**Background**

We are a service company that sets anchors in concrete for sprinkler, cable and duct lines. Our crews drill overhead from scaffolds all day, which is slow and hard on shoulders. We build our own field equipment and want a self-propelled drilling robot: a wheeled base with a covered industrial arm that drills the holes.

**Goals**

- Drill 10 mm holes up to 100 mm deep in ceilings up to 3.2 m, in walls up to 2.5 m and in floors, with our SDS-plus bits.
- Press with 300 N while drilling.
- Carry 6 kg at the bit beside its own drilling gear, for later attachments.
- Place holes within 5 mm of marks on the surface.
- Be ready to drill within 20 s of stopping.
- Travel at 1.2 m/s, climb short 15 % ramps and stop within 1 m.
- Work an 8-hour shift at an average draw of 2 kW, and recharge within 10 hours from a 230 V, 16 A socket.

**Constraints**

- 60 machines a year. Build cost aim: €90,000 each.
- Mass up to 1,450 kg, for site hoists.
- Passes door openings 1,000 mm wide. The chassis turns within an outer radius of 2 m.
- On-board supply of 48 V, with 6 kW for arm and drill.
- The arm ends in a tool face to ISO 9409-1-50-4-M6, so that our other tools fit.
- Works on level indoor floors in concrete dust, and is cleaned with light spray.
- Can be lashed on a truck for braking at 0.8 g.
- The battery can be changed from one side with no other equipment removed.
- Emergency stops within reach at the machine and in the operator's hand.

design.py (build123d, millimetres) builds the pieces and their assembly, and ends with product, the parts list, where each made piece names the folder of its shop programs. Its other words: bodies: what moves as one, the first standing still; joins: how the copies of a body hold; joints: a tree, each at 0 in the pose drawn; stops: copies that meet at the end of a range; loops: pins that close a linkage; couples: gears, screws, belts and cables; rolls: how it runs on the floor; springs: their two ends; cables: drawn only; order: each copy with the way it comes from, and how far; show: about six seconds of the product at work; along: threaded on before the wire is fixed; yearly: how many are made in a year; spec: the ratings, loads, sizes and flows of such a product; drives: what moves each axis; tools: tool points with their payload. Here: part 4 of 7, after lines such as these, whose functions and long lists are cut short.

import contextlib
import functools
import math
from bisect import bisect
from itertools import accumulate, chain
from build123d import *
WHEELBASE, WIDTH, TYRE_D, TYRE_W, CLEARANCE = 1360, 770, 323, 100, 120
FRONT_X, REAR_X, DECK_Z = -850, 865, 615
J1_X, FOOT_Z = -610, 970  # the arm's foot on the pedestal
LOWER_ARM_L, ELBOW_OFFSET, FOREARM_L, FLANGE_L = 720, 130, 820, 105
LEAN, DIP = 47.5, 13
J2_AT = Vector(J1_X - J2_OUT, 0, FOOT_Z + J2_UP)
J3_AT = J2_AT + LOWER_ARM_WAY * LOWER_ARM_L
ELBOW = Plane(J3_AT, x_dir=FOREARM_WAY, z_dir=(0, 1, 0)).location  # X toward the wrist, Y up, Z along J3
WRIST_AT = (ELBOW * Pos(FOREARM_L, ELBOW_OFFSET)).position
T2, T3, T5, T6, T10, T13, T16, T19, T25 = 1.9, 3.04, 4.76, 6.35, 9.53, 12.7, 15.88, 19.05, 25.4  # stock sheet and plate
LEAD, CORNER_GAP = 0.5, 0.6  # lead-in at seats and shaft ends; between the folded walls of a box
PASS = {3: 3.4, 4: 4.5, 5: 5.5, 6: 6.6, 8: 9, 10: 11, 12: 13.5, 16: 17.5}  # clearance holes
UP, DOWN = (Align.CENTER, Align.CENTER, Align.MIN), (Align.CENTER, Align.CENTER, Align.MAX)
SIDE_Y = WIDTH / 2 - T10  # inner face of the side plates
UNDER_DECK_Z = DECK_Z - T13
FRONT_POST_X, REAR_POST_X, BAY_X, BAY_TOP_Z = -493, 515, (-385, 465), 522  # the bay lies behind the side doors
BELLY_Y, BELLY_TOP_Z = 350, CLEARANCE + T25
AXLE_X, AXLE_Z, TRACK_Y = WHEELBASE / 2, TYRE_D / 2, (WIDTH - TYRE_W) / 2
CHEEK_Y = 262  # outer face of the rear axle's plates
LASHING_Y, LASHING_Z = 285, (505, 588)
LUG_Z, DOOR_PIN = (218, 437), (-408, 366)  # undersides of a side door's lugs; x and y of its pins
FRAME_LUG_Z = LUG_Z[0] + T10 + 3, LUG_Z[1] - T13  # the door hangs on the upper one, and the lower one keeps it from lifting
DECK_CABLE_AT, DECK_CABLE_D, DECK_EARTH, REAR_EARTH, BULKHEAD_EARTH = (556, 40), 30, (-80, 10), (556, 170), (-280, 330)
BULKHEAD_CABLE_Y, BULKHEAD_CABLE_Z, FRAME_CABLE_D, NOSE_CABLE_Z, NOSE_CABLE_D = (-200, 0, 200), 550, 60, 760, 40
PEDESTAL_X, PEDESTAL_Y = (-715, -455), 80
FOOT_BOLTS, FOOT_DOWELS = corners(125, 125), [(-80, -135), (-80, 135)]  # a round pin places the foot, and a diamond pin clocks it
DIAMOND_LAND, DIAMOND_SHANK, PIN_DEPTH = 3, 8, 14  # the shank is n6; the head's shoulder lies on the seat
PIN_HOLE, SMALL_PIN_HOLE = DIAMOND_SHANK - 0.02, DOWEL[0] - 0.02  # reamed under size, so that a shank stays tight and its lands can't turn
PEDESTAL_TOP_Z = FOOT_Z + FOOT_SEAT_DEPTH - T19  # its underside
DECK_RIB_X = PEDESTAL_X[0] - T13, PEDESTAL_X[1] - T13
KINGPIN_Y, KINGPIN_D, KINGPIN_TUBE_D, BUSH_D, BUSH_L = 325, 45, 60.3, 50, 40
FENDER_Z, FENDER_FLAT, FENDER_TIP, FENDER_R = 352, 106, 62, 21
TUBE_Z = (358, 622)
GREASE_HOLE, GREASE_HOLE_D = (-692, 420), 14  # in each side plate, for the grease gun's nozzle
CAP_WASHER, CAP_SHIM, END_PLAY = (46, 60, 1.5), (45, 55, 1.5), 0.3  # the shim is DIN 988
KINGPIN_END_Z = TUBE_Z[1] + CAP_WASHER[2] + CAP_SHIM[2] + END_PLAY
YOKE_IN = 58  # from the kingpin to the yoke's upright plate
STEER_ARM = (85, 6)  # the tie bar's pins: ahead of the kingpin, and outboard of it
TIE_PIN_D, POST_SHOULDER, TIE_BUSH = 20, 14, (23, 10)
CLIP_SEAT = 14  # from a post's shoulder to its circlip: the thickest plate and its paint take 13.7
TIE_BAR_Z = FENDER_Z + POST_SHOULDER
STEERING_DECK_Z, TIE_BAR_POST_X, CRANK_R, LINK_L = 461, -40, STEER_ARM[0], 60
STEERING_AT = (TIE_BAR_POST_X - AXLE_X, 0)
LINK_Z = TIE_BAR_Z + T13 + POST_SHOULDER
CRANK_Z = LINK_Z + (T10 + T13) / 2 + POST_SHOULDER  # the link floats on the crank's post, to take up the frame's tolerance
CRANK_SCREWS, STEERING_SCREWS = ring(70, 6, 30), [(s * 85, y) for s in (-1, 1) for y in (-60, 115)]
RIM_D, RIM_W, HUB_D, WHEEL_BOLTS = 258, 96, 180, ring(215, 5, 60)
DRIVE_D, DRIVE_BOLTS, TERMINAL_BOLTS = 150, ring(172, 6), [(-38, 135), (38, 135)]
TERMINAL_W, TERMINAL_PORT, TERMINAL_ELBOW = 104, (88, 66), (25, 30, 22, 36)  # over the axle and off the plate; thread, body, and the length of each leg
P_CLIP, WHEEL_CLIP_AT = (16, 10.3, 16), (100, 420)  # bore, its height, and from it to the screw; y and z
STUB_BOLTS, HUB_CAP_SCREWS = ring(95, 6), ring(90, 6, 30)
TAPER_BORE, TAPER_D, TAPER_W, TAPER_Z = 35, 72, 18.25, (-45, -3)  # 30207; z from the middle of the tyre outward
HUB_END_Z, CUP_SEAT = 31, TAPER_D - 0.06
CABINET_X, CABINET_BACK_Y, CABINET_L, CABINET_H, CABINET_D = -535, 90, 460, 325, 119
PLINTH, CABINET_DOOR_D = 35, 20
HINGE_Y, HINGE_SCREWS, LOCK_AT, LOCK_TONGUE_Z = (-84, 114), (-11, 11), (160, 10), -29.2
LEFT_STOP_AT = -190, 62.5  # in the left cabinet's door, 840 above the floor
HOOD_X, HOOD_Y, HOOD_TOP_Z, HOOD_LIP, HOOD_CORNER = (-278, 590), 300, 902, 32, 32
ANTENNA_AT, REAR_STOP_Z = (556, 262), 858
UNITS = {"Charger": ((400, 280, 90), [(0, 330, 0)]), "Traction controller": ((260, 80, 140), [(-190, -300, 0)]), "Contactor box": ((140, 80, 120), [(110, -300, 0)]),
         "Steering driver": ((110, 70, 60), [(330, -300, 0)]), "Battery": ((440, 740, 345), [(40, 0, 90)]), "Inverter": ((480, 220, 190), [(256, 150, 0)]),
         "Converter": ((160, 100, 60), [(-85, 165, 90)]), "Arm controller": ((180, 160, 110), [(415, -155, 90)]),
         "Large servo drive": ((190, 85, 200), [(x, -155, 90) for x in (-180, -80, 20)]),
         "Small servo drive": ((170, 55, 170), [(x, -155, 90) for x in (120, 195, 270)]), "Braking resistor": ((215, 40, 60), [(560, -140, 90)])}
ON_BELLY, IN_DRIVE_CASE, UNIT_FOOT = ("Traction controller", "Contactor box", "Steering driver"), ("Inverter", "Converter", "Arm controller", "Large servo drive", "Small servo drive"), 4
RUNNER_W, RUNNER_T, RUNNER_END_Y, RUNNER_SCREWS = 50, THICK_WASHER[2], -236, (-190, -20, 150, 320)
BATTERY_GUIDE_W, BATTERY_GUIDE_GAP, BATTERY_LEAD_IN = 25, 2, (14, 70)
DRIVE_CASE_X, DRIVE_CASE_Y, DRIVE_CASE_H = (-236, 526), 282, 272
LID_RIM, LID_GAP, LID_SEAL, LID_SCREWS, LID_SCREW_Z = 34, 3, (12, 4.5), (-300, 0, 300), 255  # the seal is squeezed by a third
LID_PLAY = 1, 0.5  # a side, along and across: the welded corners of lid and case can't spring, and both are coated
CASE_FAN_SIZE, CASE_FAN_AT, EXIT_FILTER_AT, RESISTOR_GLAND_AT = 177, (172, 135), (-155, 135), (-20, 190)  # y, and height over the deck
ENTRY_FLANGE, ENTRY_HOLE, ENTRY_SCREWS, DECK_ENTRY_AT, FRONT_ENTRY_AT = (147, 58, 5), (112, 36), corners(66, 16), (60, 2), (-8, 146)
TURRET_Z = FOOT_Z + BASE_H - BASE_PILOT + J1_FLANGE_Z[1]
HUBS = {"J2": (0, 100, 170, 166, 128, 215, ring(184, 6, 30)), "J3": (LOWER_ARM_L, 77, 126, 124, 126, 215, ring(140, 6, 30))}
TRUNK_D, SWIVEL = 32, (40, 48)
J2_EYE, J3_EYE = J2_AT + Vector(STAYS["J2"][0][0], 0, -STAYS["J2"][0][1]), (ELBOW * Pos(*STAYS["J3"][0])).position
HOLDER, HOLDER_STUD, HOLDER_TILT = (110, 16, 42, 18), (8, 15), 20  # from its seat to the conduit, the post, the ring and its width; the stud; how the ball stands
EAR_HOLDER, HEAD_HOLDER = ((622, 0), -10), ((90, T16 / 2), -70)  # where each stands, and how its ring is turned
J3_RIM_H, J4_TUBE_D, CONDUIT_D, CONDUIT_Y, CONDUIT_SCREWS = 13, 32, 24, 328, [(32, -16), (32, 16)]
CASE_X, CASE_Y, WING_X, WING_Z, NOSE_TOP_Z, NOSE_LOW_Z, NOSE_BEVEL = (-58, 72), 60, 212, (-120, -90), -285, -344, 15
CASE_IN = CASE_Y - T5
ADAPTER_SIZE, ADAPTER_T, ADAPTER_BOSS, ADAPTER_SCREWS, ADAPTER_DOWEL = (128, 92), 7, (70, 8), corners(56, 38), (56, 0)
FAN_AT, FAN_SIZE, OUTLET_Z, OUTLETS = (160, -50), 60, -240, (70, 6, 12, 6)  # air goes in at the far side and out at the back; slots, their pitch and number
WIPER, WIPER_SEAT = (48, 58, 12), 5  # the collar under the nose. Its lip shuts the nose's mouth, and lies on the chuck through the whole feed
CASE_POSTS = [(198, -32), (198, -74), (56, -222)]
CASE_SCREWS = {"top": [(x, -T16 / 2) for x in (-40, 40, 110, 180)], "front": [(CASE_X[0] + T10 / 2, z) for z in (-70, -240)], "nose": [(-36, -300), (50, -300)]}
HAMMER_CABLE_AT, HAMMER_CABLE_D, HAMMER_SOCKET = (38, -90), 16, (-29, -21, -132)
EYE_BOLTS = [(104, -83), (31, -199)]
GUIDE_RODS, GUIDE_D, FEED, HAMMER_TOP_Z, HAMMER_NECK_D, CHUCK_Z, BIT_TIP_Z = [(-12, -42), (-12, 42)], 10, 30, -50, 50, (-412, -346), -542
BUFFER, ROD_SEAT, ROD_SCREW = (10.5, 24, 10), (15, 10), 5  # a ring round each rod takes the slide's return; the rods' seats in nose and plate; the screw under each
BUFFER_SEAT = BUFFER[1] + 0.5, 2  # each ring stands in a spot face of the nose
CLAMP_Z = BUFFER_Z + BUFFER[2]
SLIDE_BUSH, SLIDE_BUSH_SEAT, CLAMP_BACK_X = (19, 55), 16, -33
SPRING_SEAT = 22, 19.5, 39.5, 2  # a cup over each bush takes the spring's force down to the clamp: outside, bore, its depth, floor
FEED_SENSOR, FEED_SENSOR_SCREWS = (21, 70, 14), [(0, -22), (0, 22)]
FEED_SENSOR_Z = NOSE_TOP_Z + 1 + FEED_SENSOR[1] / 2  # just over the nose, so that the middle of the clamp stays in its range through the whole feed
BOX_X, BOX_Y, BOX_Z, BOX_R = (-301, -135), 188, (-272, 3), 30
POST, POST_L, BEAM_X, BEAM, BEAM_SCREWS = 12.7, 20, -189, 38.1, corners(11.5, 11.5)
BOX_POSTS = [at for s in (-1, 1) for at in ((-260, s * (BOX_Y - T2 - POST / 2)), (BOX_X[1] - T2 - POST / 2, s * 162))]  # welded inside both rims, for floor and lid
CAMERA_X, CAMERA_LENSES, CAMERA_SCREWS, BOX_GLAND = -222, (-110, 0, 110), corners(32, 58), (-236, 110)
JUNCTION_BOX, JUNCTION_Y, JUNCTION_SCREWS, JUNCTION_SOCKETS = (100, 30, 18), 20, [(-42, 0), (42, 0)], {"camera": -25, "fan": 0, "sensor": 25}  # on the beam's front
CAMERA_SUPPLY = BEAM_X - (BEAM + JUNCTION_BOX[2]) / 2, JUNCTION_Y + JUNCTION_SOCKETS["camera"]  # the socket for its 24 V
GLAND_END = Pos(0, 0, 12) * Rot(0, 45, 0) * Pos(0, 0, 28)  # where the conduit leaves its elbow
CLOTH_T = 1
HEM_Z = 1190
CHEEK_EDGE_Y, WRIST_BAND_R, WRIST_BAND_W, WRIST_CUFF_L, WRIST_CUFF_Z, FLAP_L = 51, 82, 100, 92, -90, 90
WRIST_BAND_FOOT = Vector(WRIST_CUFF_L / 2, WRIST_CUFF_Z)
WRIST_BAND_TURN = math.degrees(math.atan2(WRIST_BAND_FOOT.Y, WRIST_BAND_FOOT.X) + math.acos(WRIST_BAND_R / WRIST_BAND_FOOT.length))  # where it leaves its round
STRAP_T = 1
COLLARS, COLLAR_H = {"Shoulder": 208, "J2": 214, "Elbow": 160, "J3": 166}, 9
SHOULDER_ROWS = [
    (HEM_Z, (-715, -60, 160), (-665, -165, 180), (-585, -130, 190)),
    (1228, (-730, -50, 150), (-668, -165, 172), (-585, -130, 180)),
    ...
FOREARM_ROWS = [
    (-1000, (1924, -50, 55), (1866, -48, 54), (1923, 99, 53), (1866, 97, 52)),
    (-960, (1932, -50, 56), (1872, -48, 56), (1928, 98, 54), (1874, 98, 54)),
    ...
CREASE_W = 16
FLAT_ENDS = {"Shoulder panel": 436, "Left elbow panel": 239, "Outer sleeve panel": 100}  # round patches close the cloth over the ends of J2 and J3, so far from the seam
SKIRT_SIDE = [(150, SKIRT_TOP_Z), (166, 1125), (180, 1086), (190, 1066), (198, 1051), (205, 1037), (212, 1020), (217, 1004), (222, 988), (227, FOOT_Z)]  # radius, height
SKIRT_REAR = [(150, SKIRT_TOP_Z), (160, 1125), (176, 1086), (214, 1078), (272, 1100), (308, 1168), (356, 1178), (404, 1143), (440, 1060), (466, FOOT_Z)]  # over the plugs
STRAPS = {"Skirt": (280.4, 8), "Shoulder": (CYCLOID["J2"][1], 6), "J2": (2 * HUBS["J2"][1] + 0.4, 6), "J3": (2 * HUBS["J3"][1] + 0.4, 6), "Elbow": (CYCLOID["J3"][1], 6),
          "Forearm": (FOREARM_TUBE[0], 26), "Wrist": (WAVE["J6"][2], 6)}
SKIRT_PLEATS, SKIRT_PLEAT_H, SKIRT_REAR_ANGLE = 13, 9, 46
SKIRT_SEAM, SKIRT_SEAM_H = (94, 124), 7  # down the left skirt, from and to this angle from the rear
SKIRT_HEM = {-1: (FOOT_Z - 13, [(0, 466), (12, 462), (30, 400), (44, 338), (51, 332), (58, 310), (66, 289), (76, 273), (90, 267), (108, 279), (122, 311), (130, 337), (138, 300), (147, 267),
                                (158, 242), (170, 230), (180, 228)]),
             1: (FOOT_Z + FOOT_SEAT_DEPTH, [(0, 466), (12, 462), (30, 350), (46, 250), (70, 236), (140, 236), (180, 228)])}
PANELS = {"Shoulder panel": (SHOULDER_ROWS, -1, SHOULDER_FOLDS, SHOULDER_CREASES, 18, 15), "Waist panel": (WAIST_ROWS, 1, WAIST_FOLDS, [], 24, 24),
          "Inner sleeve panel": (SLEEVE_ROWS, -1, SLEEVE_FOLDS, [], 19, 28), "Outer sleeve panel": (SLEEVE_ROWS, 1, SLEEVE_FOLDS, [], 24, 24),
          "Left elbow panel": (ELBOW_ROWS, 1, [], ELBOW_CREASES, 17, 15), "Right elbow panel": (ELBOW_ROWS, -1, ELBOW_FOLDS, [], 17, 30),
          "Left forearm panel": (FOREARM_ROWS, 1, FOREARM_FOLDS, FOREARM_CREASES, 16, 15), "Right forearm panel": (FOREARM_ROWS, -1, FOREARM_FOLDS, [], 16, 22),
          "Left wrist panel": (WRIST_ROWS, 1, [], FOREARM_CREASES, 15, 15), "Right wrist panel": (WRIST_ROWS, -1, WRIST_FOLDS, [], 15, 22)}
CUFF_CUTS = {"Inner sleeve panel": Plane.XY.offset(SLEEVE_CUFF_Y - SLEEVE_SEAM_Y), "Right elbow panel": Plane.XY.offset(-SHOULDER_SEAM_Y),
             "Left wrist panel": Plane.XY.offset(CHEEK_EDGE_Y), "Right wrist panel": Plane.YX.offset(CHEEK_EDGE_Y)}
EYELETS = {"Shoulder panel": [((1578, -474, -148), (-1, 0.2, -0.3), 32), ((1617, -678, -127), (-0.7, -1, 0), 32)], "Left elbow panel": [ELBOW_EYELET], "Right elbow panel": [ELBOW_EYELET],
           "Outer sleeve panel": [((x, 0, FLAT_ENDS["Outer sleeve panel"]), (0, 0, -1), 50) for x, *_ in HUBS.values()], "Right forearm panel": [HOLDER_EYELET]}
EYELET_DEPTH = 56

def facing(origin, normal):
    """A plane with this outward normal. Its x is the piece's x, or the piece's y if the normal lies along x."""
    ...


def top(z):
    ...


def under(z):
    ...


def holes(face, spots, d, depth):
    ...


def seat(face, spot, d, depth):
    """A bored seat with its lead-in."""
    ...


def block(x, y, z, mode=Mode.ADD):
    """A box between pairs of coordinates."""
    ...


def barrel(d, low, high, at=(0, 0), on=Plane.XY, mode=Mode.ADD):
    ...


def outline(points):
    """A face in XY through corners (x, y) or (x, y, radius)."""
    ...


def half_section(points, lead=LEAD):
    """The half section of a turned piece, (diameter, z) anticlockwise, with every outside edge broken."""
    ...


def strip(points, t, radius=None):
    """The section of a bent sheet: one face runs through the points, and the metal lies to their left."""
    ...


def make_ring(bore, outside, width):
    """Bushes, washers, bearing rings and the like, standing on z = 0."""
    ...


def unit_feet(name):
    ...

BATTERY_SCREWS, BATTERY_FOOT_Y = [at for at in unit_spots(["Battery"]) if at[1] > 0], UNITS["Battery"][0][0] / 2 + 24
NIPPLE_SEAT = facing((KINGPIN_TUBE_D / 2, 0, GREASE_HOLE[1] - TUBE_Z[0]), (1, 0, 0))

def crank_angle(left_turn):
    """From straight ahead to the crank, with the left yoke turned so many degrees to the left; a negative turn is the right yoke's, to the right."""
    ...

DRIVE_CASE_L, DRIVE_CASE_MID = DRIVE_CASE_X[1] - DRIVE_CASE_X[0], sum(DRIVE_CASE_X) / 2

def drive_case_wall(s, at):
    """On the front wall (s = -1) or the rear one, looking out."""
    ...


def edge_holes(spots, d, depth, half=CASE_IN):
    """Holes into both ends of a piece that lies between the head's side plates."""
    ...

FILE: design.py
def make_head_plate():
    half = [(WING_X, CASE_IN), (CASE_X[0], CASE_IN), (CASE_X[0] - 24, 40, 20), (BEAM_X - 22, 40, 8)]
    with BuildPart() as plate:
        extrude(outline(half + [(p[0], -p[1], *p[2:]) for p in half[::-1]]), -T16)
        seat(top(0), (0, 0), ADAPTER_BOSS[0], ADAPTER_BOSS[1] + 0.5)
        holes(top(0), ADAPTER_SCREWS, 6, T16)
        holes(top(0), [ADAPTER_DOWEL], SMALL_PIN_HOLE, T16)
        for at in GUIDE_RODS:
            seat(under(-T16), at, GUIDE_D, ROD_SEAT[1])
        holes(top(0), [(BEAM_X, -24), (BEAM_X, 24)], PASS[8], T16)
        edge_holes(CASE_SCREWS["top"], 4, 12)
        holes(facing((0, CASE_IN, 0), (0, 1, 0)), HEAD_HOLDER[:1], HOLDER_STUD[0], 18)
    return plate.part


def make_head_side(far=False):
    with BuildPart() as side:
        extrude(outline([(CASE_X[0], 0), (CASE_X[0], NOSE_TOP_Z), (CASE_X[0] + NOSE_BEVEL, NOSE_LOW_Z), (CASE_X[1] - NOSE_BEVEL, NOSE_LOW_Z), (CASE_X[1], NOSE_TOP_Z),
                         (CASE_X[1], WING_Z[0], 4), (WING_X, WING_Z[1], 4), (WING_X, 0)]), T5)
        holes(top(T5), [*CASE_SCREWS["top"], *CASE_SCREWS["front"], *CASE_POSTS], PASS[4], T5)
        holes(top(T5), CASE_SCREWS["nose"], PASS[5], T5)
        holes(top(T5), EYE_BOLTS, PASS[8], T5)
        if far:
            holes(top(T5), [(HEAD_HOLDER[0][0], -HEAD_HOLDER[0][1])], HOLDER_STUD[0] + 0.4, T5)
            with BuildSketch(), Locations(FAN_AT):
                RectangleRounded(FAN_SIZE, FAN_SIZE, 4)
            extrude(amount=T5, mode=Mode.SUBTRACT)
    return side.part


def make_filter_fan(size, depth, wall, rim):
    """Its louvred cover lies on z = 0, and its catches behind the wall."""
    half = size / 2
    with BuildPart() as fan:
        for side, radius, tall in ((size + 2 * rim, 6, 8), (size, 4, -depth)):
            with BuildSketch():
                RectangleRounded(side, side, radius)
            extrude(amount=tall)
        block((-half - 0.5, half + 0.5), (-8, 8), (-wall - 3, -wall))
        for s in (-1, 1):
            block((s * (half - 3), s * (half - 1.5)), (-half, half), (-depth, -0.5), Mode.SUBTRACT)
        holes(under(-depth), [(0, 0)], size - 10, depth + 4)
        with Locations((0, 0, 6)), GridLocations(0, 8, 1, (size - 12) // 8):
            Box(size - 10, 5, 4, mode=Mode.SUBTRACT)
    return fan.part


def make_head_front():
    with BuildPart() as wall:
        block((CASE_X[0], CASE_X[0] + T10), (-CASE_IN, CASE_IN), (NOSE_TOP_Z, -T16))
        inside = Plane.YZ.offset(CASE_X[0] + T10)
        holes(inside, [HAMMER_CABLE_AT], HAMMER_CABLE_D, T10)  # the cables of hammer and sensor
        holes(inside, [(y, FEED_SENSOR_Z + z) for y, z in FEED_SENSOR_SCREWS], 4, T10)
        edge_holes(CASE_SCREWS["front"], 4, 12)
    return wall.part


def make_head_back():
    """The hammer's motor clears it when the slide springs back into its buffers."""
    with BuildPart() as wall:
        extrude(Plane.XZ * strip([(CASE_X[1], NOSE_TOP_Z), (CASE_X[1], WING_Z[0]), (WING_X, WING_Z[1]), (WING_X, -T16)], T2, 4), CASE_IN, both=True)
        with BuildSketch(Plane.YZ.offset(CASE_X[1])), Locations((0, OUTLET_Z)), GridLocations(0, OUTLETS[2], 1, OUTLETS[3]):
            SlotOverall(*OUTLETS[:2])
        extrude(amount=-T2, mode=Mode.SUBTRACT)
    return wall.part


def nose_outline():
    return [(CASE_X[0], NOSE_TOP_Z), (CASE_X[0] + NOSE_BEVEL, NOSE_LOW_Z), (CASE_X[1] - NOSE_BEVEL, NOSE_LOW_Z), (CASE_X[1], NOSE_TOP_Z)]


def make_head_nose():
    with BuildPart() as nose:
        extrude(Plane.XZ * outline(nose_outline()), CASE_IN, both=True)
        holes(top(NOSE_TOP_Z), [(0, 0)], 50, NOSE_TOP_Z - NOSE_LOW_Z)
        seat(under(NOSE_LOW_Z), (0, 0), WIPER[1], WIPER_SEAT)
        holes(top(NOSE_TOP_Z), GUIDE_RODS, *BUFFER_SEAT)
        holes(top(NOSE_TOP_Z), GUIDE_RODS, GUIDE_D, ROD_SEAT[0])
        holes(top(NOSE_TOP_Z), GUIDE_RODS, PASS[ROD_SCREW], NOSE_TOP_Z - NOSE_LOW_Z)
        edge_holes(CASE_SCREWS["nose"], 5, 14)
    return nose.part


def make_wiper():
    """Its lip lies at the outer end, z = 0."""
    bore, outside, wide = WIPER
    with BuildPart() as wiper:
        revolve(half_section([(bore, 0), (outside - 4, 0), (outside, 2), (outside, wide), (bore + 2, wide), (bore + 2, 3), (bore, 2)], 0), Axis.Z)
    return wiper.part


def make_head_post():
    with BuildPart() as post:
        barrel(POST, 0, 2 * CASE_IN)
        holes(top(2 * CASE_IN), [(0, 0)], 4, 14)
        holes(under(0), [(0, 0)], 4, 14)
    return post.part


def make_camera_post():
    with BuildPart() as post:
        Box(POST, POST, POST_L, align=UP)
        holes(top(POST_L), [(0, 0)], 5, POST_L)
    return post.part


def make_eye_bolt():
    with BuildPart() as eye:
        barrel(8, -13, 0)
        barrel(20, 0, 6)
        with Locations((0, 0, 18)):
            Torus(14, 4, rotation=(90, 0, 0))
    return eye.part


def make_guide_rod():
    length = sum(ROD_SEAT) - 0.5 - T16 - NOSE_TOP_Z
    with BuildPart() as rod:
        revolve(half_section([(0, 0), (GUIDE_D - 0.01, 0), (GUIDE_D - 0.01, length), (0, length)]), Axis.Z)
        holes(under(0), [(0, 0)], ROD_SCREW, 15)
    return rod.part


def clamp_outline():
    half = [(50, 20, 4), (30, 20, 10), (0, 54.5, 10), (-26, 54.5, 10), (CLAMP_BACK_X, 24, 20)]
    return outline(half + [(p[0], -p[1], p[2]) for p in half[::-1]])


def make_hammer_clamp():
    with BuildPart() as clamp:
        extrude(clamp_outline(), T19)
        holes(top(T19), [(0, 0)], HAMMER_NECK_D, T19)
        holes(top(T19), GUIDE_RODS, SLIDE_BUSH[0], SLIDE_BUSH_SEAT)
        holes(top(T19), GUIDE_RODS, GUIDE_D + 1, T19)
        block((0, 55), (-2.8, 2.8), (0, T19), Mode.SUBTRACT)
        holes(facing((0, -20, 0), (0, -1, 0)), [(40, T19 / 2)], PASS[6], 18)
        holes(facing((0, 20, 0), (0, 1, 0)), [(40, -T19 / 2)], 6, 18)
    return clamp.part


def make_spring_seat():
    outside, bore, depth, floor = SPRING_SEAT
    with BuildPart() as cup:
        revolve(half_section([(bore, 0), (outside, 0), (outside, depth + floor), (GUIDE_D + 1, depth + floor), (GUIDE_D + 1, depth), (bore, depth)], 0), Axis.Z)
    return cup.part


def make_hammer():
    with BuildPart() as hammer:
        revolve(half_section([(0, CHUCK_Z[1] + 20), (30, CHUCK_Z[1] + 20), (30, CHUCK_Z[1] + 0.2), (WIPER[0], CHUCK_Z[1] + 0.2), (WIPER[0], CLAMP_Z), (HAMMER_NECK_D, CLAMP_Z), (HAMMER_NECK_D, CLAMP_Z + T19),
                              (60, CLAMP_Z + T19), (60, -200), (66, -180), (66, -100), (0, -100)], 1), Axis.Z)
        extrude(Plane.XZ * outline([(-36, -118, 10), (58, -118, 14), (58, HAMMER_TOP_Z, 10), (-36, HAMMER_TOP_Z, 10)]), 28, both=True)
        barrel(52, 50, 128, (0, HAMMER_TOP_Z - 27), Plane.YZ)
        barrel(12, HAMMER_SOCKET[2], -110, HAMMER_SOCKET[:2])
    return hammer.part


def make_chuck():
    """Its sleeve is plain as far as the wiper travels on it."""
    low, high = CHUCK_Z
    with BuildPart() as chuck:
        revolve(half_section([(10, low), (30, low), (42, low + 8), (WIPER[0], low + 26), (WIPER[0], high), (29.9, high), (29.9, high + 19.9), (0, high + 19.9), (0, low + 55), (10, low + 55)], 0), Axis.Z)
        for s in (-1, 1):  # driving keys, and the sprung catches
            block((-1.4, 1.4), (s * 3.6, s * 5.2), (low + 30, low + 55))
            block((s * 4.4, s * 5.2), (-1.5, 1.5), (low + 40, low + 46))
            block((s * 6, s * 7.5), (-4, 4), (low + 20, low + 50), Mode.SUBTRACT)
    return chuck.part


def make_bit():
    """SDS-plus shank, 10 mm."""
    with BuildPart() as bit:
        revolve(half_section([(0, BIT_TIP_Z), (10.4, BIT_TIP_Z + 3), (10.4, BIT_TIP_Z + 8), (9, BIT_TIP_Z + 10), (9, CHUCK_Z[0] - 22), (10, CHUCK_Z[0] - 18), (10, CHUCK_Z[0] + 55), (0, CHUCK_Z[0] + 55)], 0), Axis.Z)
        for s in (-1, 1):
            block((-1.5, 1.5), (s * 3.5, s * 6), (CHUCK_Z[0] + 22, CHUCK_Z[0] + 55), Mode.SUBTRACT)
            block((s * 4.3, s * 6), (-3, 3), (CHUCK_Z[0] + 28, CHUCK_Z[0] + 46), Mode.SUBTRACT)
    return bit.part


def make_feed_sensor():
    """It reads the place of the hammer's clamp across a gap of 1.5."""
    wide, length, high = FEED_SENSOR
    with BuildPart() as sensor:
        Box(wide, length, high, align=UP)
        holes(top(high), FEED_SENSOR_SCREWS, PASS[4], high)
        holes(top(high), FEED_SENSOR_SCREWS, 8, 7)
    return sensor.part


def make_bump_stop():
    with BuildPart() as pad:
        barrel(20, HAMMER_TOP_Z + FEED + T16, 0)
    return pad.part


def make_camera_beam():
    half = BOX_Y - T2
    with BuildPart() as beam:
        Box(BEAM, 2 * half, BEAM)
        edge_holes(BEAM_SCREWS, 5, 14, half)
        holes(top(BEAM / 2), [(0, -24), (0, 24)], 8, 20)
        holes(facing((-BEAM / 2, JUNCTION_Y, 0), (-1, 0, 0)), JUNCTION_SCREWS, 4, 12)
    return beam.part


def make_junction_box():
    """Its cable comes in at the end toward +X, and its sockets look along +Y."""
    length, wide, high = JUNCTION_BOX
    with BuildPart() as box:
        with BuildSketch():
            RectangleRounded(length, wide, 4)
        extrude(amount=high)
        for x in JUNCTION_SOCKETS.values():
            barrel(10, -wide / 2 - 8, 0, (x, high / 2), Plane.XZ)
        holes(top(high), JUNCTION_SCREWS, PASS[4], high)
        holes(top(high), JUNCTION_SCREWS, 8, high - 8)
    return box.part


def make_camera_hood():
    with BuildPart() as hood:
        extrude(top(BOX_Z[0]) * strip([(BOX_X[1], BOX_Y), (BOX_X[0], BOX_Y), (BOX_X[0], -BOX_Y), (BOX_X[1], -BOX_Y)], T2, BOX_R - T2), BOX_Z[1] - BOX_Z[0], dir=(0, 0, 1))
        edge_holes([(BEAM_X + x, z - T16 - BEAM / 2) for x, z in BEAM_SCREWS], PASS[5], T2, BOX_Y)
    return hood.part


def make_camera_back():
    half = BOX_Y - T2
    with BuildPart() as back:
        extrude(top(BOX_Z[0]) * strip([(BOX_X[1] - 22, -half), (BOX_X[1], -half), (BOX_X[1], half), (BOX_X[1] - 22, half)], T2), BOX_Z[1] - BOX_Z[0], dir=(0, 0, 1))
        block((BOX_X[1] - T2, BOX_X[1]), (-41, 41), (-T16 - 1, BOX_Z[1]), Mode.SUBTRACT)
        holes(Plane.YZ.offset(BOX_X[1]), [HAMMER_CABLE_AT], HAMMER_CABLE_D, T2)
    return back.part


def box_outline():
    return outline([(BOX_X[0], -BOX_Y, BOX_R), (BOX_X[1], -BOX_Y, 3), (BOX_X[1], BOX_Y, 3), (BOX_X[0], BOX_Y, BOX_R)])


def make_camera_lid():
    with BuildPart() as lid:
        extrude(box_outline(), T3)
        holes(top(T3), BOX_POSTS, PASS[5], T3)
        holes(top(T3), [BOX_GLAND], 32, T3)
        holes(top(T3), [(BEAM_X, -24), (BEAM_X, 24)], 14, T3)
    return lid.part


def make_conduit_gland():
    with BuildPart() as gland:
        with BuildSketch():
            RegularPolygon(20, 6, major_radius=False)
        extrude(amount=6)
        barrel(32, -10, 12)
        for d, mode in ((32, Mode.ADD), (CONDUIT_D, Mode.SUBTRACT)):
            with Locations((0, 0, 12)):
                Sphere(d / 2 + 0.5, mode=mode)
            with Locations(GLAND_END):
                Cylinder(d / 2, 28, align=DOWN, mode=mode)
        barrel(CONDUIT_D, -10, 12, mode=Mode.SUBTRACT)
    return gland.part


def make_camera_floor():
    with BuildPart() as floor:
        extrude(box_outline(), -T6)
        holes(top(0), BOX_POSTS + [(CAMERA_X + x, y) for x, y in CAMERA_SCREWS], 6.4, T6)
        holes(top(0), [(CAMERA_X, y) for y in CAMERA_LENSES], 46, T6)
    return floor.part


def make_camera():
    with BuildPart() as camera:
        with BuildSketch():
            RectangleRounded(88, 296, 10)
        extrude(amount=84)
        for y in CAMERA_LENSES:
            barrel(44, -T6 - 3, 0, (0, y))
        holes(under(-T6 - 3), [(0, y) for y in CAMERA_LENSES], 36, 2)
        holes(under(0), CAMERA_SCREWS, 5, 10)
        for x, y in (BOX_GLAND, CAMERA_SUPPLY):
            barrel(16, 84, 100, (x - CAMERA_X, y))
    return camera.part


# ---------------------------------------------------------------- jacket
def eased(rows, spots):
    """The rows' numbers at these places (0 to 1), on curves that pass through the rows and never overshoot them."""
    steps = [math.hypot(b[0] - a[0], 0.6 * max(abs(v - u) for u, v in zip(a[1:], b[1:]))) for a, b in zip(rows, rows[1:])]
    rates = [[(v - u) / h for u, v in zip(a, b)] for a, b, h in zip(rows, rows[1:], steps)]
    slopes = [rates[0], *([2 * p * q / (p + q) if p * q > 0 else 0 for p, q in zip(a, b)] for a, b in zip(rates, rates[1:])), rates[-1]]
    out = []
    for spot in spots:
        s, k = spot * sum(steps), 0
        while k < len(steps) - 1 and s > steps[k]:
            s, k = s - steps[k], k + 1
        t, h = s / steps[k], steps[k]
        out.append([(1 + 2 * t) * (1 - t) ** 2 * a + t * (1 - t) ** 2 * h * p + t * t * (3 - 2 * t) * b + t * t * (t - 1) * h * q
                    for a, b, p, q in zip(rows[k], rows[k + 1], slopes[k], slopes[k + 1])])
    return out


def spaced(line, count):
    """Points at even steps along a line of points, and its length."""
    run = [0, *accumulate(math.dist(a, b) for a, b in zip(line, line[1:]))]
    points = []
    for k in range(count + 1):
        s = run[-1] * k / count
        i = min(bisect(run, s) - 1, len(line) - 2)
        f = (s - run[i]) / max(run[i + 1] - run[i], 1e-9)
        points.append(tuple(a + (b - a) * f for a, b in zip(line[i], line[i + 1])))
    return points, run[-1]


def drape(rounds, side):
    """The line that cloth takes over these rounds, from seam to seam."""
    rounds = [(y, max(z * side, 0), r) for y, z, r in rounds]
    rounds += [(y, 0, r) for y, z, r in rounds]
    line = []
    for k in range(91):
        c, s = -math.cos(math.pi * k / 90), math.sin(math.pi * k / 90)
        reach = [y * c + z * s + r for y, z, r in rounds]
        most = max(reach)
        pull = [math.exp((v - most) / 6) for v in reach]
        line.append((sum(w * (y + r * c) for w, (y, z, r) in zip(pull, rounds)) / sum(pull), sum(w * (z + r * s) for w, (y, z, r) in zip(pull, rounds)) / sum(pull)))
    return [(line[0][0], 0), *line, (line[-1][0], 0)]


def fold_height(x, way, folds):
    height = 0
    for x0, way0, count, tall, near, far in folds:
        reach, turn = math.hypot(x - x0, way - way0), math.atan2(abs(way - way0), x - x0) + 0.4 * (way > way0)
        if near < reach < far:
            phase = count * math.atan2(way - way0, abs(x - x0) + 20) + 1.3 * math.sin(0.37 * count * turn + reach / 70) * min(abs(way - way0) / 40, 1)
            height += tall * math.sin(math.pi * (reach - near) / (far - near)) ** 0.7 * math.sin(phase)
    return height


def crease_height(point, creases):
    height = 0
    for tall, *through in creases:
        if min(math.dist(point, p) for p in through) < 140:
            away, k = min((math.dist(point, p), k) for k, p in enumerate(spaced(through, 40)[0]))
            height += tall * math.exp(-(away / CREASE_W) ** 2) * math.sin(math.pi * (k + 1) / 42) ** 0.5
    return height


@functools.cache
def cloth_lines(name):
    """A panel's outer and inner line at each step along X."""
    rows, side, folds, creases, along, step = PANELS[name]
    given, lay = [(r[0], *chain(*r[1:])) for r in rows], lambda r, s: drape(list(zip(r[1::3], r[2::3], r[3::3])), s)
    trial = [[(r[0], *p) for p in spaced(lay(r, -1 if rows is SHOULDER_ROWS else 1), 6)[0]] for r in eased(given, [k / 120 for k in range(121)])]
    run = [0, *accumulate(sum(map(math.dist, a, b)) / 7 for a, b in zip(trial, trial[1:]))]
    rows = eased(given, [min(k, 1) for _, k in spaced([(way, k / 120) for k, way in enumerate(run)], round(run[-1] / along))[0]])
    drapes = [lay(r, side) for r in rows]
    longest = max(spaced(d, 1)[1] for d in drapes)
    count, outer = round(longest / step), []
    for row, line in zip(rows, drapes):
        points, length = spaced(line, count)
        folded = [points[0]]
        for k in range(1, count):
            dy, dz = (b - a for a, b in zip(points[k - 1], points[k + 1]))
            ny, nz = -dz / math.hypot(dy, dz), dy / math.hypot(dy, dz)
            height = fold_height(row[0], longest * k / count, folds) + crease_height((row[0], points[k][0], points[k][1] * side), creases)
            height *= min(1, k / 2, (count - k) / 2, max(length - 60, 0) / 100)
            folded.append((points[k][0] + ny * height, points[k][1] + nz * height))
        outer.append([Vector(row[0], y, min(z, FLAT_ENDS.get(name, z)) * side) for y, z in (*folded, points[-1])])
    inner = []
    for i, line in enumerate(outer):
        inner.append([])
        for k, p in enumerate(line):
            across = line[min(k + 1, count)] - line[max(k - 1, 0)] if 0 < k < count else Vector(0, 0, side if k == 0 else -side)
            normal = (outer[min(i + 1, len(outer) - 1)][k] - outer[max(i - 1, 0)][k]).cross(across).normalized() * side
            flat = Vector(0, normal.Y, normal.Z)
            inner[-1].append(p - flat.normalized() * (CLOTH_T / max(flat.length, 0.17)))
    return outer, inner


def cloth_facets(outer, inner):
    """The facets of the cloth between its outer and its inner lines. Each cell creases the way its fold runs."""
    rows, count = len(outer) - 1, len(outer[0]) - 1
    near = lambda i, k: outer[min(max(i, 0), rows)][min(max(k, 0), count)]
    facets = []
    for i in range(rows):
        for k in range(count):
            a, b, c, d = (i, k), (i + 1, k), (i + 1, k + 1), (i, k + 1)
            normal = (near(*c) - near(*a)).cross(near(*d) - near(*b))
            bows = [abs(normal.dot(near(i - 1, u) + near(i + 2, v) - near(*p) - near(*q))) for u, v, p, q in ((k - 1, k + 2, a, c), (k + 2, k - 1, b, d))]
            for three in ((a, b, c), (a, c, d)) if bows[0] < bows[1] else ((a, b, d), (b, c, d)):
                facets += [[outer[u][v] for u, v in three], [inner[u][v] for u, v in three[::-1]]]
    rim = [*((0, k) for k in range(count)), *((i, count) for i in range(rows)), *((rows, k) for k in range(count, 0, -1)), *((i, 0) for i in range(rows, 0, -1))]
    for (i, k), (u, v) in zip(rim, rim[1:] + rim[:1]):
        facets += [[outer[i][k], outer[u][v], inner[u][v]], [outer[i][k], inner[u][v], inner[i][k]]]
    return facets


def cloth_between(outer, inner, cut=None):
    cloth = Solid(Shell([Face(Wire.make_polygon(facet)) for facet in cloth_facets(outer, inner)]))
    return cloth.split(cut) if cut else cloth


def skirt_lines(side):
    """The skirt's outer and inner lines from the top down; each runs from the rear round one side to the front."""
    count, outer, (hem_z, hem) = 16, [], SKIRT_HEM[side]
    for angle in [180 * k / 58 for k in range(59)]:
        f = min(max((SKIRT_REAR_ANGLE - angle) / 36, 0), 1)
        f, a = f * f * (3 - 2 * f), math.radians(angle)
        pleat = SKIRT_PLEAT_H * math.cos(SKIRT_PLEATS * a + 1.6 * math.sin(5 * a) * math.sin(a) * side) * (1 - f)
        rows = [[u + (v - u) * f for u, v in zip(p, q)] for p, q in zip(SKIRT_SIDE, SKIRT_REAR)]
        hem_r = next(r0 + (r1 - r0) * (angle - a0) / (a1 - a0) for (a0, r0), (a1, r1) in zip(hem, hem[1:]) if angle <= a1)
        rows = [(r + (hem_r - 2 - rows[-1][0]) * (k / 9) ** 2, z + 9 * (k / 9) ** 2) for k, (r, z) in enumerate(rows)]
        seam = lambda t: SKIRT_SEAM_H * (side < 0 < t) * math.exp(-((angle - SKIRT_SEAM[0] - (SKIRT_SEAM[1] - SKIRT_SEAM[0]) * t) / 3) ** 2)
        line = [(r + pleat * math.sin(math.pi * (k / count) ** 2) + seam(k / count), z) for k, (r, z) in enumerate(eased(rows, [k / (count - 1) for k in range(count)]))] + [(hem_r, hem_z)]
        outer.append([Vector(r * math.cos(a), side * r * math.sin(a), z - FOOT_Z) for r, z in line])
    inner = []
    for i, line in enumerate(outer):
        inner.append([])
        out = Vector(line[0].X, line[0].Y, 0).normalized()
        for k, p in enumerate(line):
            down = line[min(k + 1, count)] - line[max(k - 1, 0)]
            normal = down.cross(outer[min(i + 1, len(outer) - 1)][k] - outer[max(i - 1, 0)][k]).normalized() * side
            flat = out * normal.dot(out) + Vector(0, 0, normal.Z * (0 < k < count))
            inner[-1].append(p - flat.normalized() * (CLOTH_T / max(flat.length, 0.25)))
    return list(zip(*outer)), list(zip(*inner))


def make_panel(name):
    panel = cloth_between(*cloth_lines(name), CUFF_CUTS.get(name))
    for middle, way, d in EYELETS.get(name, ()):
        panel -= Plane(middle, z_dir=way) * Cylinder(d / 2, EYELET_DEPTH)
    return panel


def make_skirt(side):
    return cloth_between(*skirt_lines(side))


def smooth_face(points):
    return Face(Wire([Edge.make_spline(points, periodic=True)]))


def opening(name, near, grow=2):
    """The outline of the hole that a cuff closes, in the plane of its cut."""
    grid, rim = [[CUFF_CUTS[name].to_local_coords(p) for p in line] for line in cloth_lines(name)[0]], []
    for line in grid + list(zip(*grid)):
        rim += [a + (b - a) * (a.Z / (a.Z - b.Z)) for a, b in zip(line, line[1:]) if a.Z * b.Z < 0 and near(a)]
    middle = sum(rim, Vector()) / len(rim)
    rim.sort(key=lambda p: math.atan2(p.Y - middle.Y, p.X - middle.X))
    points, _ = spaced([tuple(p + (p - middle).normalized() * grow)[:2] for p in rim + rim[:1]], 24)
    return smooth_face(points[:-1])


def strap_outside(strap):
    return STRAPS[strap][0] + 2 * STRAP_T


def make_strap(strap):
    return make_ring(STRAPS[strap][0], strap_outside(strap), STRAPS[strap][1])


def make_collar(collar):
    return make_ring(COLLARS[collar], COLLARS[collar] + 2 * CLOTH_T, COLLAR_H)


def make_cuff(shape, at, strap, eyelets=()):
    """A flat ring of cloth, drawn tight round a boss."""
    with BuildPart() as cuff:
        extrude(shape, CLOTH_T, dir=(0, 0, -1))
        holes(top(0), [at], strap_outside(strap), CLOTH_T)
        for eyelet in eyelets:
            holes(top(0), [eyelet], TRUNK_D + 1, CLOTH_T)
    return cuff.part


def make_skirt_cuff():
    return make_cuff(Face(Wire.make_circle(SKIRT_SIDE[0][0] + 1)), (0, 0), "Skirt")


def make_sleeve_cuff(hub):
    x = HUBS[hub][0]
    return make_cuff(opening("Inner sleeve panel", lambda p: abs(p.X - x) < LOWER_ARM_L / 3), (x, 0), hub)


def make_elbow_cuff():
    return make_cuff(opening("Right elbow panel", lambda p: p.X > J3_AT.X - 280), (J3_AT.X, J3_AT.Z), "Elbow", [(J3_EYE.X, J3_EYE.Z)])


def make_wrist_cuff():
    return make_cuff(Face.make_rect(WRIST_CUFF_L + 2 * CLOTH_T, WRIST_BAND_W), (0, 0), "Wrist")


def make_wrist_band():
    foot, turn = WRIST_BAND_FOOT, WRIST_BAND_TURN
    with BuildPart() as band:
        with BuildSketch():
            with BuildLine():
                arc = CenterArc((0, 0), WRIST_BAND_R, turn, 180 - 2 * turn)
                Line(foot, arc @ 0)
                Line(arc @ 1, (-foot.X, foot.Y))
            trace(line_width=CLOTH_T)
        extrude(amount=WRIST_BAND_W / 2, both=True)
    return band.part


def make_wrist_flap():
    with BuildPart() as flap:
        extrude(outline([(0, -WRIST_BAND_W / 2), (FLAP_L, -WRIST_BAND_W / 2, 12), (FLAP_L, WRIST_BAND_W / 2, 12), (0, WRIST_BAND_W / 2)]), CLOTH_T)
    return flap.part


def make_forearm_cuff():
    """Its hole is the slanting section of the forearm's tube."""
    x, radius = FOREARM_ROWS[-1][0], strap_outside("Forearm") / 2
    with BuildPart() as cuff:
        with BuildSketch():
            with Locations((0, FOREARM_ROWS[-1][1][0])):
                Circle(FOREARM_ROWS[-1][1][2] + 1)
            with Locations((0, WRIST_AT.Z + (x + CLOTH_T / 2 - WRIST_AT.X) * math.tan(math.radians(DIP)))):
                Ellipse(radius, radius / math.cos(math.radians(DIP)), mode=Mode.SUBTRACT)
        extrude(amount=CLOTH_T)
    return cuff.part


def make_shoulder_gusset():
    """Closes the shoulder panel toward the lower arm; it stands astride the turret."""
    outer = cloth_lines("Shoulder panel")[0]
    front, rear = ([line[k] + Vector(0, s, 0) for line in outer[:-1:2] + outer[-1:]] for k, s in ((0, -1), (-1, 1)))
    gap = [(HEM_Z, J1_X + 112), (1250, J1_X + 104), (1296, J1_X + 76), (1296, J1_X - 72), (1250, J1_X - 128), (HEM_Z, J1_X - 140)]
    rim = Wire([Edge.make_spline(front), Edge.make_line(front[-1], rear[-1]), Edge.make_spline(rear[::-1]), *Wire.make_polygon([rear[0], *gap, front[0]], close=False).edges()])
    with BuildPart() as gusset:
        extrude(Face(rim), CLOTH_T, dir=(0, 0, 1))
        holes(top(CLOTH_T), [(J2_AT.Z, J2_AT.X)], strap_outside("Shoulder"), CLOTH_T)
        holes(top(CLOTH_T), [(J2_EYE.Z, J2_EYE.X)], TRUNK_D + 1, CLOTH_T)
    return gusset.part


# ---------------------------------------------------------------- where each copy goes, in the order of assembly
PLACES, BODIES, JOINS, STEPS = {}, {"chassis": []}, [], [[]]
SIDES = {"left": -1, "right": 1}
X, Y, Z, FLIP, ABOUT_FACE = Vector(1, 0, 0), Vector(0, 1, 0), Vector(0, 0, 1), Rot(180, 0, 0), Rot(0, 180, 0)
FOREARM, WRIST, HEAD = ELBOW * Pos(0, ELBOW_OFFSET) * Rot(-90, 0, 0), Pos(WRIST_AT), Pos(WRIST_AT - Z * (FLANGE_L + ADAPTER_T))
BASE, TURRET = Pos(J1_X, 0, FOOT_Z), Pos(J1_X, 0, TURRET_Z)


def lengthwise(y):
    """For a plate drawn in side view: its thickness runs from y toward the left side."""
    return Pos(0, y, 0) * Plane.XZ.location


def across(x):
    return Plane.YZ.offset(x).location


def out_of(place):
    return Plane(place).z_dir


def spot(place, *local):
    return (place * Pos(*local)).position if local else place.position


def new(name, body, *places):
    """Names the next copies of a piece."""
    names = [f"{name}-{len(PLACES.setdefault(name, [])) + k + 1}" for k in range(len(places))]
    PLACES[name] += places
    BODIES.setdefault(body, []).extend(names)
    return names


def put(copies, way=None, travel=400, **more):
    STEPS[-1].append({"put": copies, **({"from": tuple(round(v, 5) for v in way), "travel": travel} if way else {}), **more})
    return copies[0]


def join(how, copies, *others):
    JOINS.extend([copy, other, how] for copy in copies for other in others)


def fit(name, body, places, way=None, travel=400, **joins):
    """Puts copies of a piece in, and joins them: weld=[copies], press=[copies] and so on."""
    copies = new(name, body, *(places if isinstance(places, list) else [places]))
    for how, others in joins.items():
        join(how, copies, *others)
    return put(copies, way, travel)


def screws(kind, d, length, body, face, spots=((0, 0),), travel=None):
    return fit(f"{kind} screw M{d}x{length}", body, [face * Pos(*p) for p in spots], out_of(face), travel or length + 20)


def screws_from_the_side(kind, d, length, body, face, spots):
    """Screws in a recess: each comes in from its own side of the machine, and then along its axis."""
    for s in SIDES.values():
        if places := [face * Pos(*p) for p in spots if s * spot(face, *p).Y > 0]:
            put(new(f"{kind} screw M{d}x{length}", body, *places), path=[tuple(out_of(face) * (length + 40)), tuple(Y * 600 * s)])


@contextlib.contextmanager
def built_aside(name, way, travel=400, **more):
    STEPS.append([])
    yield
    steps = STEPS.pop()
    STEPS[-1].append({"group": name, "steps": steps})
    put([f"@{name}"], way, travel, **more)


def tube_place(s):
    """A kingpin tube is welded in with its nipple's hole toward the hole in the side plate."""
    return Plane((-AXLE_X, s * KINGPIN_Y, TUBE_Z[0]), x_dir=(GREASE_HOLE[0] + AXLE_X, s * (SIDE_Y + T10 / 2 - KINGPIN_Y), 0), z_dir=Z).location

def weld_frame():
    belly = fit("Belly plate", "chassis", Pos(0, 0, CLEARANCE))
    middle, half = UNITS["Battery"][1][0][0], UNITS["Battery"][0][1] / 2 + BATTERY_GUIDE_GAP
    fit("Battery guide", "chassis", [Pos(middle - half, 0, BELLY_TOP_Z + T19) * ABOUT_FACE, Pos(middle + half, 0, BELLY_TOP_Z)], Z, weld=[belly])
    fit("Battery stop", "chassis", [across(x - T13 / 2) * Pos(-BATTERY_FOOT_Y, BELLY_TOP_Z) for x, _ in BATTERY_SCREWS], Z, weld=[belly])
    walls = [fit("Bulkhead", "chassis", across(x), Z, 600, weld=[belly]) for x in (BAY_X[0] - T13, BAY_X[1])]
    earth_bolt("bulkhead")
    cheeks = [fit("Axle cheek", "chassis", lengthwise(y), X, 500, weld=walls[1:]) for y in (T16 - CHEEK_Y, CHEEK_Y)]
    rear = fit("Rear plate", "chassis", across(REAR_X - T16), X, weld=cheeks)
    sides = [fit("Side plate", "chassis", lengthwise(y), Y * s, weld=[*walls, rear]) for s, y in ((-1, -SIDE_Y), (1, WIDTH / 2))]
    for side, s in zip(sides, SIDES.values()):
        lugs = [Pos(DOOR_PIN[0], s * DOOR_PIN[1], z) if s > 0 else Pos(DOOR_PIN[0], s * DOOR_PIN[1], z + T13) * FLIP for z in FRAME_LUG_Z]
        fit("Hinge lug", "chassis", lugs, -X, 700, weld=[side, walls[0]])
        fit("Arch return", "chassis", across(FRONT_POST_X) * Pos(s * (SIDE_Y - 25) - 25, 0), -X, 600, weld=[side])
    deck = fit("Deck", "chassis", Pos(0, 0, UNDER_DECK_Z), Z, weld=[*sides, *walls, *cheeks, rear])
    ribs = [fit("Deck rib", "chassis", across(x), -Z, 600, weld=[*sides, deck]) for x in DECK_RIB_X]
    shelf = fit("Steering deck", "chassis", Pos(0, 0, STEERING_DECK_Z), -X, 500, weld=[*sides, ribs[0]])
    fit("Front plate", "chassis", across(FRONT_X), -X, weld=[*sides, shelf, deck])
    earth_bolt("rear deck")
    fit("Hood rail", "chassis", [lengthwise(T2 + T10 - HOOD_Y), lengthwise(HOOD_Y - T2)], Z, weld=[deck])
    with built_aside("pedestal", Z):  # welded, stress-relieved and machined as a unit; only its foot, 355 below the seat, is welded afterwards
        seat_plate = fit("Pedestal top", "chassis", Pos(0, 0, PEDESTAL_TOP_Z))
        ends = [fit("Pedestal end", "chassis", across(x), -Z, weld=[seat_plate]) for x in (PEDESTAL_X[0], PEDESTAL_X[1] - T13)]
        flanks = [fit("Pedestal side", "chassis", lengthwise(y), -Z, weld=[seat_plate, *ends]) for y in (T13 - PEDESTAL_Y, PEDESTAL_Y)]
    join("weld", ends + flanks, deck)
    for name, (x, y) in zip(("Large dowel", "Diamond pin"), FOOT_DOWELS):
        fit(name, "chassis", BASE * Pos(x, y, -PIN_DEPTH), Z, press=[seat_plate])
    tubes = [fit("Kingpin tube", "chassis", tube_place(s), Z, 700, weld=[deck, shelf]) for s in SIDES.values()]
    for tube, (side, s) in zip(tubes, SIDES.items()):
        fit("Kingpin bush", "chassis", Pos(-AXLE_X, s * KINGPIN_Y, TUBE_Z[0]), -Z, press=[tube])
        fit("Kingpin bush", "chassis", Pos(-AXLE_X, s * KINGPIN_Y, TUBE_Z[1] - BUSH_L), Z, press=[tube])
        nipple = tube_place(s) * NIPPLE_SEAT.location
        fit("Grease nipple", "chassis", nipple, out_of(nipple), 60)
        face = Plane((FRONT_X, s * LASHING_Y, sum(LASHING_Z) / 2), x_dir=-Y, z_dir=-X).location
        put(new("Lashing saddle", "chassis", face) + new("Lashing ring", f"{side} ring", face), -X)
        screws("Hexagon", 16, 25, "chassis", face * Pos(0, 0, 9), [(0, z - sum(LASHING_Z) / 2) for z in LASHING_Z])


def wheel_place(x, s):
    return Plane((x, s * TRACK_Y, AXLE_Z), x_dir=(-s, 0, 0), z_dir=(0, s, 0)).location


def fit_wheel(body, wheel):
    with built_aside(body, out_of(wheel)):
        rim = fit("Rim", body, wheel)
        fit("Wheel disc", body, wheel, out_of(wheel), weld=[rim])
        fit("Tyre", body, wheel, out_of(wheel), overmould=[rim])
    screws("Hexagon", 12, 25, body, wheel * Pos(0, 0, T10), WHEEL_BOLTS, 80)


def fit_rear_axle():
    for side, s in SIDES.items():
        wheel, body, face = wheel_place(AXLE_X, s), f"{side} rear wheel", CHEEK_Y - TRACK_Y
        fit("Stub axle", "chassis", wheel, Y * s)
        screws("Cap", 10, 30, "chassis", wheel * under(face - T16).location, STUB_BOLTS)

        def bearing(place, way):
            cone, cup = new("Taper bearing cone", "chassis", place), new("Taper bearing cup", body, place)
            join("press", cup, hub)
            put(cone + cup, way)

        with built_aside(f"{side} hub", Y * s):
            hub = fit("Rear hub", body, wheel)
            bearing(wheel * Pos(0, 0, TAPER_Z[0]), Y * -s)
            fit("Hub seal", body, wheel * Pos(0, 0, TAPER_Z[0] - 10), Y * -s, press=[hub])
        bearing(wheel * Pos(0, 0, TAPER_Z[1] + TAPER_W) * FLIP, Y * s)
        fit("Hub nut", "chassis", wheel * Pos(0, 0, TAPER_Z[1] + TAPER_W), Y * s)
        fit("Hub cap", body, wheel * Pos(0, 0, HUB_END_Z), Y * s)
        screws("Button", 6, 16, body, wheel * Pos(0, 0, HUB_END_Z + T5), HUB_CAP_SCREWS)
        fit_wheel(body, wheel)


TIE_BAR = Pos(-AXLE_X - STEER_ARM[0], 0, TIE_BAR_Z)
GEARMOTOR = Pos(*STEERING_AT, STEERING_DECK_Z)
CRANK = Pos(*STEERING_AT, CRANK_Z) * Rot(0, 0, 180 + crank_angle(0))
LINK_END = spot(TIE_BAR, TIE_BAR_POST_X, 0, LINK_Z - TIE_BAR_Z)
LINK = Plane(spot(CRANK, CRANK_R, 0, LINK_Z - CRANK_Z), x_dir=LINK_END - spot(CRANK, CRANK_R, 0, LINK_Z - CRANK_Z), z_dir=Z).location


def tie_pin(s):
    return TIE_BAR * Pos(0, s * (KINGPIN_Y + STEER_ARM[1]))


def wheel_gland(s):
    return Plane((TERMINAL_W / 2 - AXLE_X, s * (KINGPIN_Y - YOKE_IN - T16 - TERMINAL_PORT[1]), AXLE_Z + TERMINAL_PORT[0]), x_dir=Z, z_dir=X).location


def wheel_clip(s):
    return Plane((BAY_X[0] - T13, s * (WHEEL_CLIP_AT[0] + P_CLIP[2]), WHEEL_CLIP_AT[1]), x_dir=Y * s, z_dir=-X).location


def fit_p_clip(body, place):
    fit("P-clip", body, place, out_of(place), 30)
    screws("Button", 5, 12, body, place * Pos(0, 0, 1.8))


def fit_steering():
    for s in SIDES.values():
        fit_p_clip("chassis", wheel_clip(s))
    with built_aside("steering drive", -Z, 700):
        put(new("Steering gearmotor", "chassis", GEARMOTOR) + new("Steering output", "crank", CRANK * Pos(0, 0, STEERING_DECK_Z - CRANK_Z)))
        with built_aside("crank", -Z):
            crank = fit("Steering crank", "crank", CRANK)
            post = fit("Tie post", "crank", CRANK * Pos(CRANK_R, 0) * FLIP, -Z, weld=[crank])
        screws("Cap", 10, 25, "crank", CRANK * FLIP, CRANK_SCREWS)
        with built_aside("link", -Z):
            link = fit("Steering link", "link", LINK)
            fit("Tie bar bush", "link", [LINK, LINK * Pos(LINK_L, 0)], Z, press=[link])
        fit("Circlip", "crank", CRANK * Pos(CRANK_R, 0, -POST_SHOULDER - CLIP_SEAT) * FLIP, -Z, snap=[post])
    screws("Cap", 10, 25, "chassis", GEARMOTOR * under(-12).location, [(x, -y) for x, y in STEERING_SCREWS], 500)
    with built_aside("steering", -Z, 700):
        bar = fit("Tie bar", "tie bar", TIE_BAR)
        pin = fit("Tie post", "tie bar", TIE_BAR * Pos(TIE_BAR_POST_X, 0, T13), Z, weld=[bar])
        fit("Tie bar bush", "tie bar", [tie_pin(s) * Pos(0, 0, 1) for s in SIDES.values()], Z, press=[bar])
        for side, s in SIDES.items():
            yoke, kingpin, wheel, face = f"{side} yoke", Pos(-AXLE_X, s * KINGPIN_Y, FENDER_Z), wheel_place(-AXLE_X, s), KINGPIN_Y - YOKE_IN - TRACK_Y
            inside = wheel * Pos(0, 0, face - T16) * ABOUT_FACE
            with built_aside(yoke, -Z):
                fender = fit(f"{side.title()} fender", yoke, kingpin)
                fit("Kingpin", yoke, kingpin, -Z, weld=[fender])
                post = fit("Tie post", yoke, tie_pin(s) * Pos(0, 0, -POST_SHOULDER), Z, weld=[fender])
                plate = fit("Yoke plate", yoke, wheel * Pos(0, 0, face - T16), -Z, weld=[fender])
                fit(f"{side.title()} motor guard", yoke, Pos(inside.position), Y * -s, weld=[plate])
                put(new("Wheel drive", yoke, wheel) + new("Wheel drive hub", f"{side} front wheel", wheel), Y * s)
                screws("Cap", 12, 30, yoke, inside, DRIVE_BOLTS, 260)
                fit("Motor terminal box", yoke, inside, Y * -s)
                screws("Cap", 6, 25, yoke, inside * Pos(0, 0, 10), TERMINAL_BOLTS, 240)
                fit("Elbow gland", yoke, wheel_gland(s), X)
                fit_wheel(f"{side} front wheel", wheel)
                fit("Thrust washer", yoke, kingpin, Z)
            fit("Circlip", yoke, tie_pin(s) * Pos(0, 0, CLIP_SEAT), Z, snap=[post])
    clip = new("Circlip", "tie bar", Pos(LINK_END + Z * CLIP_SEAT))
    join("snap", clip, pin)
    put(clip, path=[(0, 0, 7), (0, -110, 0), (260, 0, 0), (0, 0, -600)])
    for side, s in SIDES.items():
        rim, end = (Pos(-AXLE_X, s * KINGPIN_Y, z) for z in (TUBE_Z[1], KINGPIN_END_Z))
        fit("Cap washer", f"{side} yoke", rim, Z)
        fit("Cap shim", f"{side} yoke", rim * Pos(0, 0, CAP_WASHER[2]), Z)
        fit("Kingpin cap", f"{side} yoke", end, Z)
        screws("Countersunk", 10, 30, f"{side} yoke", end * Pos(0, 0, 8))


def unit_place(name, k=0):
    x, y, turn = UNITS[name][1][k]
    floor = BELLY_TOP_Z if name in ON_BELLY else BELLY_TOP_Z + RUNNER_T if name == "Battery" else DECK_Z + T2 * (name in IN_DRIVE_CASE)
    return (across(BAY_X[1] + T13) if name == "Charger" else Pos(0, 0, floor)) * Pos(x, y) * Rot(0, 0, turn)


def cabinet_place(s):
    return Pos(CABINET_X, s * CABINET_BACK_Y, DECK_Z + CABINET_H / 2) * Rot(0, 0, 90 + 90 * s) * Plane.XZ.location


def hinge_place(s, y):
    return cabinet_place(s) * Plane((-CABINET_L / 2, y, CABINET_D + 0.5), x_dir=Z, z_dir=-X).location


def lock_place(s):
    return cabinet_place(s) * Pos(*LOCK_AT, CABINET_D + 1 + CABINET_DOOR_D)


DRIVE_CASE = Pos(DRIVE_CASE_MID, 0, DECK_Z)
LID = DRIVE_CASE * Pos(0, 0, DRIVE_CASE_H + LID_GAP + T2) * FLIP
CASE_FAN, RESISTOR_GLAND = (DRIVE_CASE * drive_case_wall(s, at).location for s, at in ((-1, CASE_FAN_AT), (1, RESISTOR_GLAND_AT)))
ENTRIES = {"Deck entry plate": Pos(*DECK_ENTRY_AT, DECK_Z + T2), "Front entry plate": DRIVE_CASE * drive_case_wall(-1, FRONT_ENTRY_AT).location}
# The earth points: a bolt in thick plate, a welded stud on sheet
EARTH = {"deck": Pos(*DECK_EARTH, DECK_Z + T2), "rear deck": Pos(*REAR_EARTH, DECK_Z) * Rot(0, 0, -90), "bulkhead": across(BAY_X[0]) * Pos(*BULKHEAD_EARTH),
         "hood": Pos(*REAR_EARTH, HOOD_TOP_Z - T2) * Rot(0, 0, -90) * FLIP, "lid": LID * Pos(DECK_EARTH[0] - DRIVE_CASE_MID, -60, T2),
         "door": lengthwise(T3 - WIDTH / 2) * Pos(-340, 280) * FLIP, "cabinet": cabinet_place(-1) * Pos(-150, -60, T2),
         "cabinet door": cabinet_place(-1) * Pos(-150, -60, CABINET_D + 1 + CABINET_DOOR_D - T2) * FLIP}
REAR_STOP, ANTENNA = across(HOOD_X[1]) * Pos(0, REAR_STOP_Z), Pos(*ANTENNA_AT, HOOD_TOP_Z)
LEFT_STOP = cabinet_place(-1) * Pos(*LEFT_STOP_AT, CABINET_D + 1 + CABINET_DOOR_D)


def earth_bolt(name):
    fit("Earth bolt", "chassis", EARTH[name] * Pos(0, 0, 2), out_of(EARTH[name]), 60)


def earth_stud(name, body, on):
    fit("Earth stud", body, EARTH[name], out_of(EARTH[name]), 60, weld=[on])
    fit("Earth nut", body, EARTH[name] * Pos(0, 0, 3), out_of(EARTH[name]), 60)


def hinge_nuts(s, x):
    return [hinge_place(s, y) * Pos(x, k, -T2) * FLIP for y in HINGE_Y for k in HINGE_SCREWS]


def fit_unit(name, way):
    for k in range(len(UNITS[name][1])):
        fit(name, "chassis", unit_place(name, k), way, 800)
        screws("Cap", 6, 16, "chassis", unit_place(name, k) * Pos(0, 0, UNIT_FOOT), unit_feet(name))


def fit_bay():
    """The battery goes in last, and comes out with nothing else undone."""
    for wall, x, way_out in (("Bulkhead-1", BAY_X[0] - T13, (0, 0, -600)), ("Bulkhead-2", BAY_X[1], (0, 0, -100))):
        for y in BULKHEAD_CABLE_Y:
            grommet = new("Frame grommet", "chassis", across(x) * Pos(y, BULKHEAD_CABLE_Z) * FLIP)
            join("press", grommet, wall)
            put(grommet, path=[(-30, 0, 0), way_out, *[(0, 700, 0)] * (x > 0)])
    fit_unit("Charger", -Z)
    for name in ON_BELLY:
        fit_unit(name, -Y)
    for x, y in BATTERY_SCREWS:
        runner = Pos(x, 0, BELLY_TOP_Z)
        fit("Battery runner", "chassis", runner, Y, 700)
        screws("Countersunk", 6, 16, "chassis", runner * Pos(0, 0, RUNNER_T - LEAD), [(0, at) for at in RUNNER_SCREWS])
        put(new("Thick washer M12", "chassis", runner * Pos(0, y)), path=[(0, 0, 20), (0, 300, 0)])
    fit("Battery", "chassis", unit_place("Battery"), Y, 800)
    screws_from_the_side("Cap", 10, 25, "chassis", Pos(0, 0, BELLY_TOP_Z + RUNNER_T + UNIT_FOOT), BATTERY_SCREWS)


def fit_entry_plate(name):
    fit(name, "chassis", ENTRIES[name], out_of(ENTRIES[name]))
    screws("Button", 4, 12, "chassis", ENTRIES[name] * Pos(0, 0, ENTRY_FLANGE[2]), ENTRY_SCREWS)


def fit_drive_case():
    flanks = [(DRIVE_CASE * facing((0, s * DRIVE_CASE_Y, LID_SCREW_Z), (0, s, 0)).location) for s in SIDES.values()]
    with built_aside("drive case", Z):
        case = fit("Drive case", "chassis", DRIVE_CASE)
        for face, spots in (*((flank, [(x, 0) for x in LID_SCREWS]) for flank in flanks), (ENTRIES["Front entry plate"], ENTRY_SCREWS)):
            fit("Clinch nut", "chassis", [face * Pos(*at, -T2) * FLIP for at in spots], -out_of(face), 30, press=[case])
        fit_entry_plate("Front entry plate")
        fit("Case fan", "chassis", CASE_FAN, -X, snap=[case])
        fit("Exit filter", "chassis", DRIVE_CASE * drive_case_wall(1, EXIT_FILTER_AT).location, X, snap=[case])
        fit("Resistor gland", "chassis", RESISTOR_GLAND, X)
        fit("Panel nut M20", "chassis", RESISTOR_GLAND * Pos(0, 0, -T2) * FLIP, -X, 80)
    fit_entry_plate("Deck entry plate")
    earth_bolt("deck")
    for name in (*IN_DRIVE_CASE, "Braking resistor"):
        fit_unit(name, Z)
    with built_aside("lid", Z):
        lid = fit("Drive case lid", "chassis", LID)
        earth_stud("lid", "chassis", lid)
        fit("Lid seal", "chassis", LID, -Z, glue=[lid])
    for flank in flanks:
        screws("Button", 4, 8, "chassis", flank * Pos(0, 0, LID_PLAY[1] + T2), [(x, 0) for x in LID_SCREWS], 120)
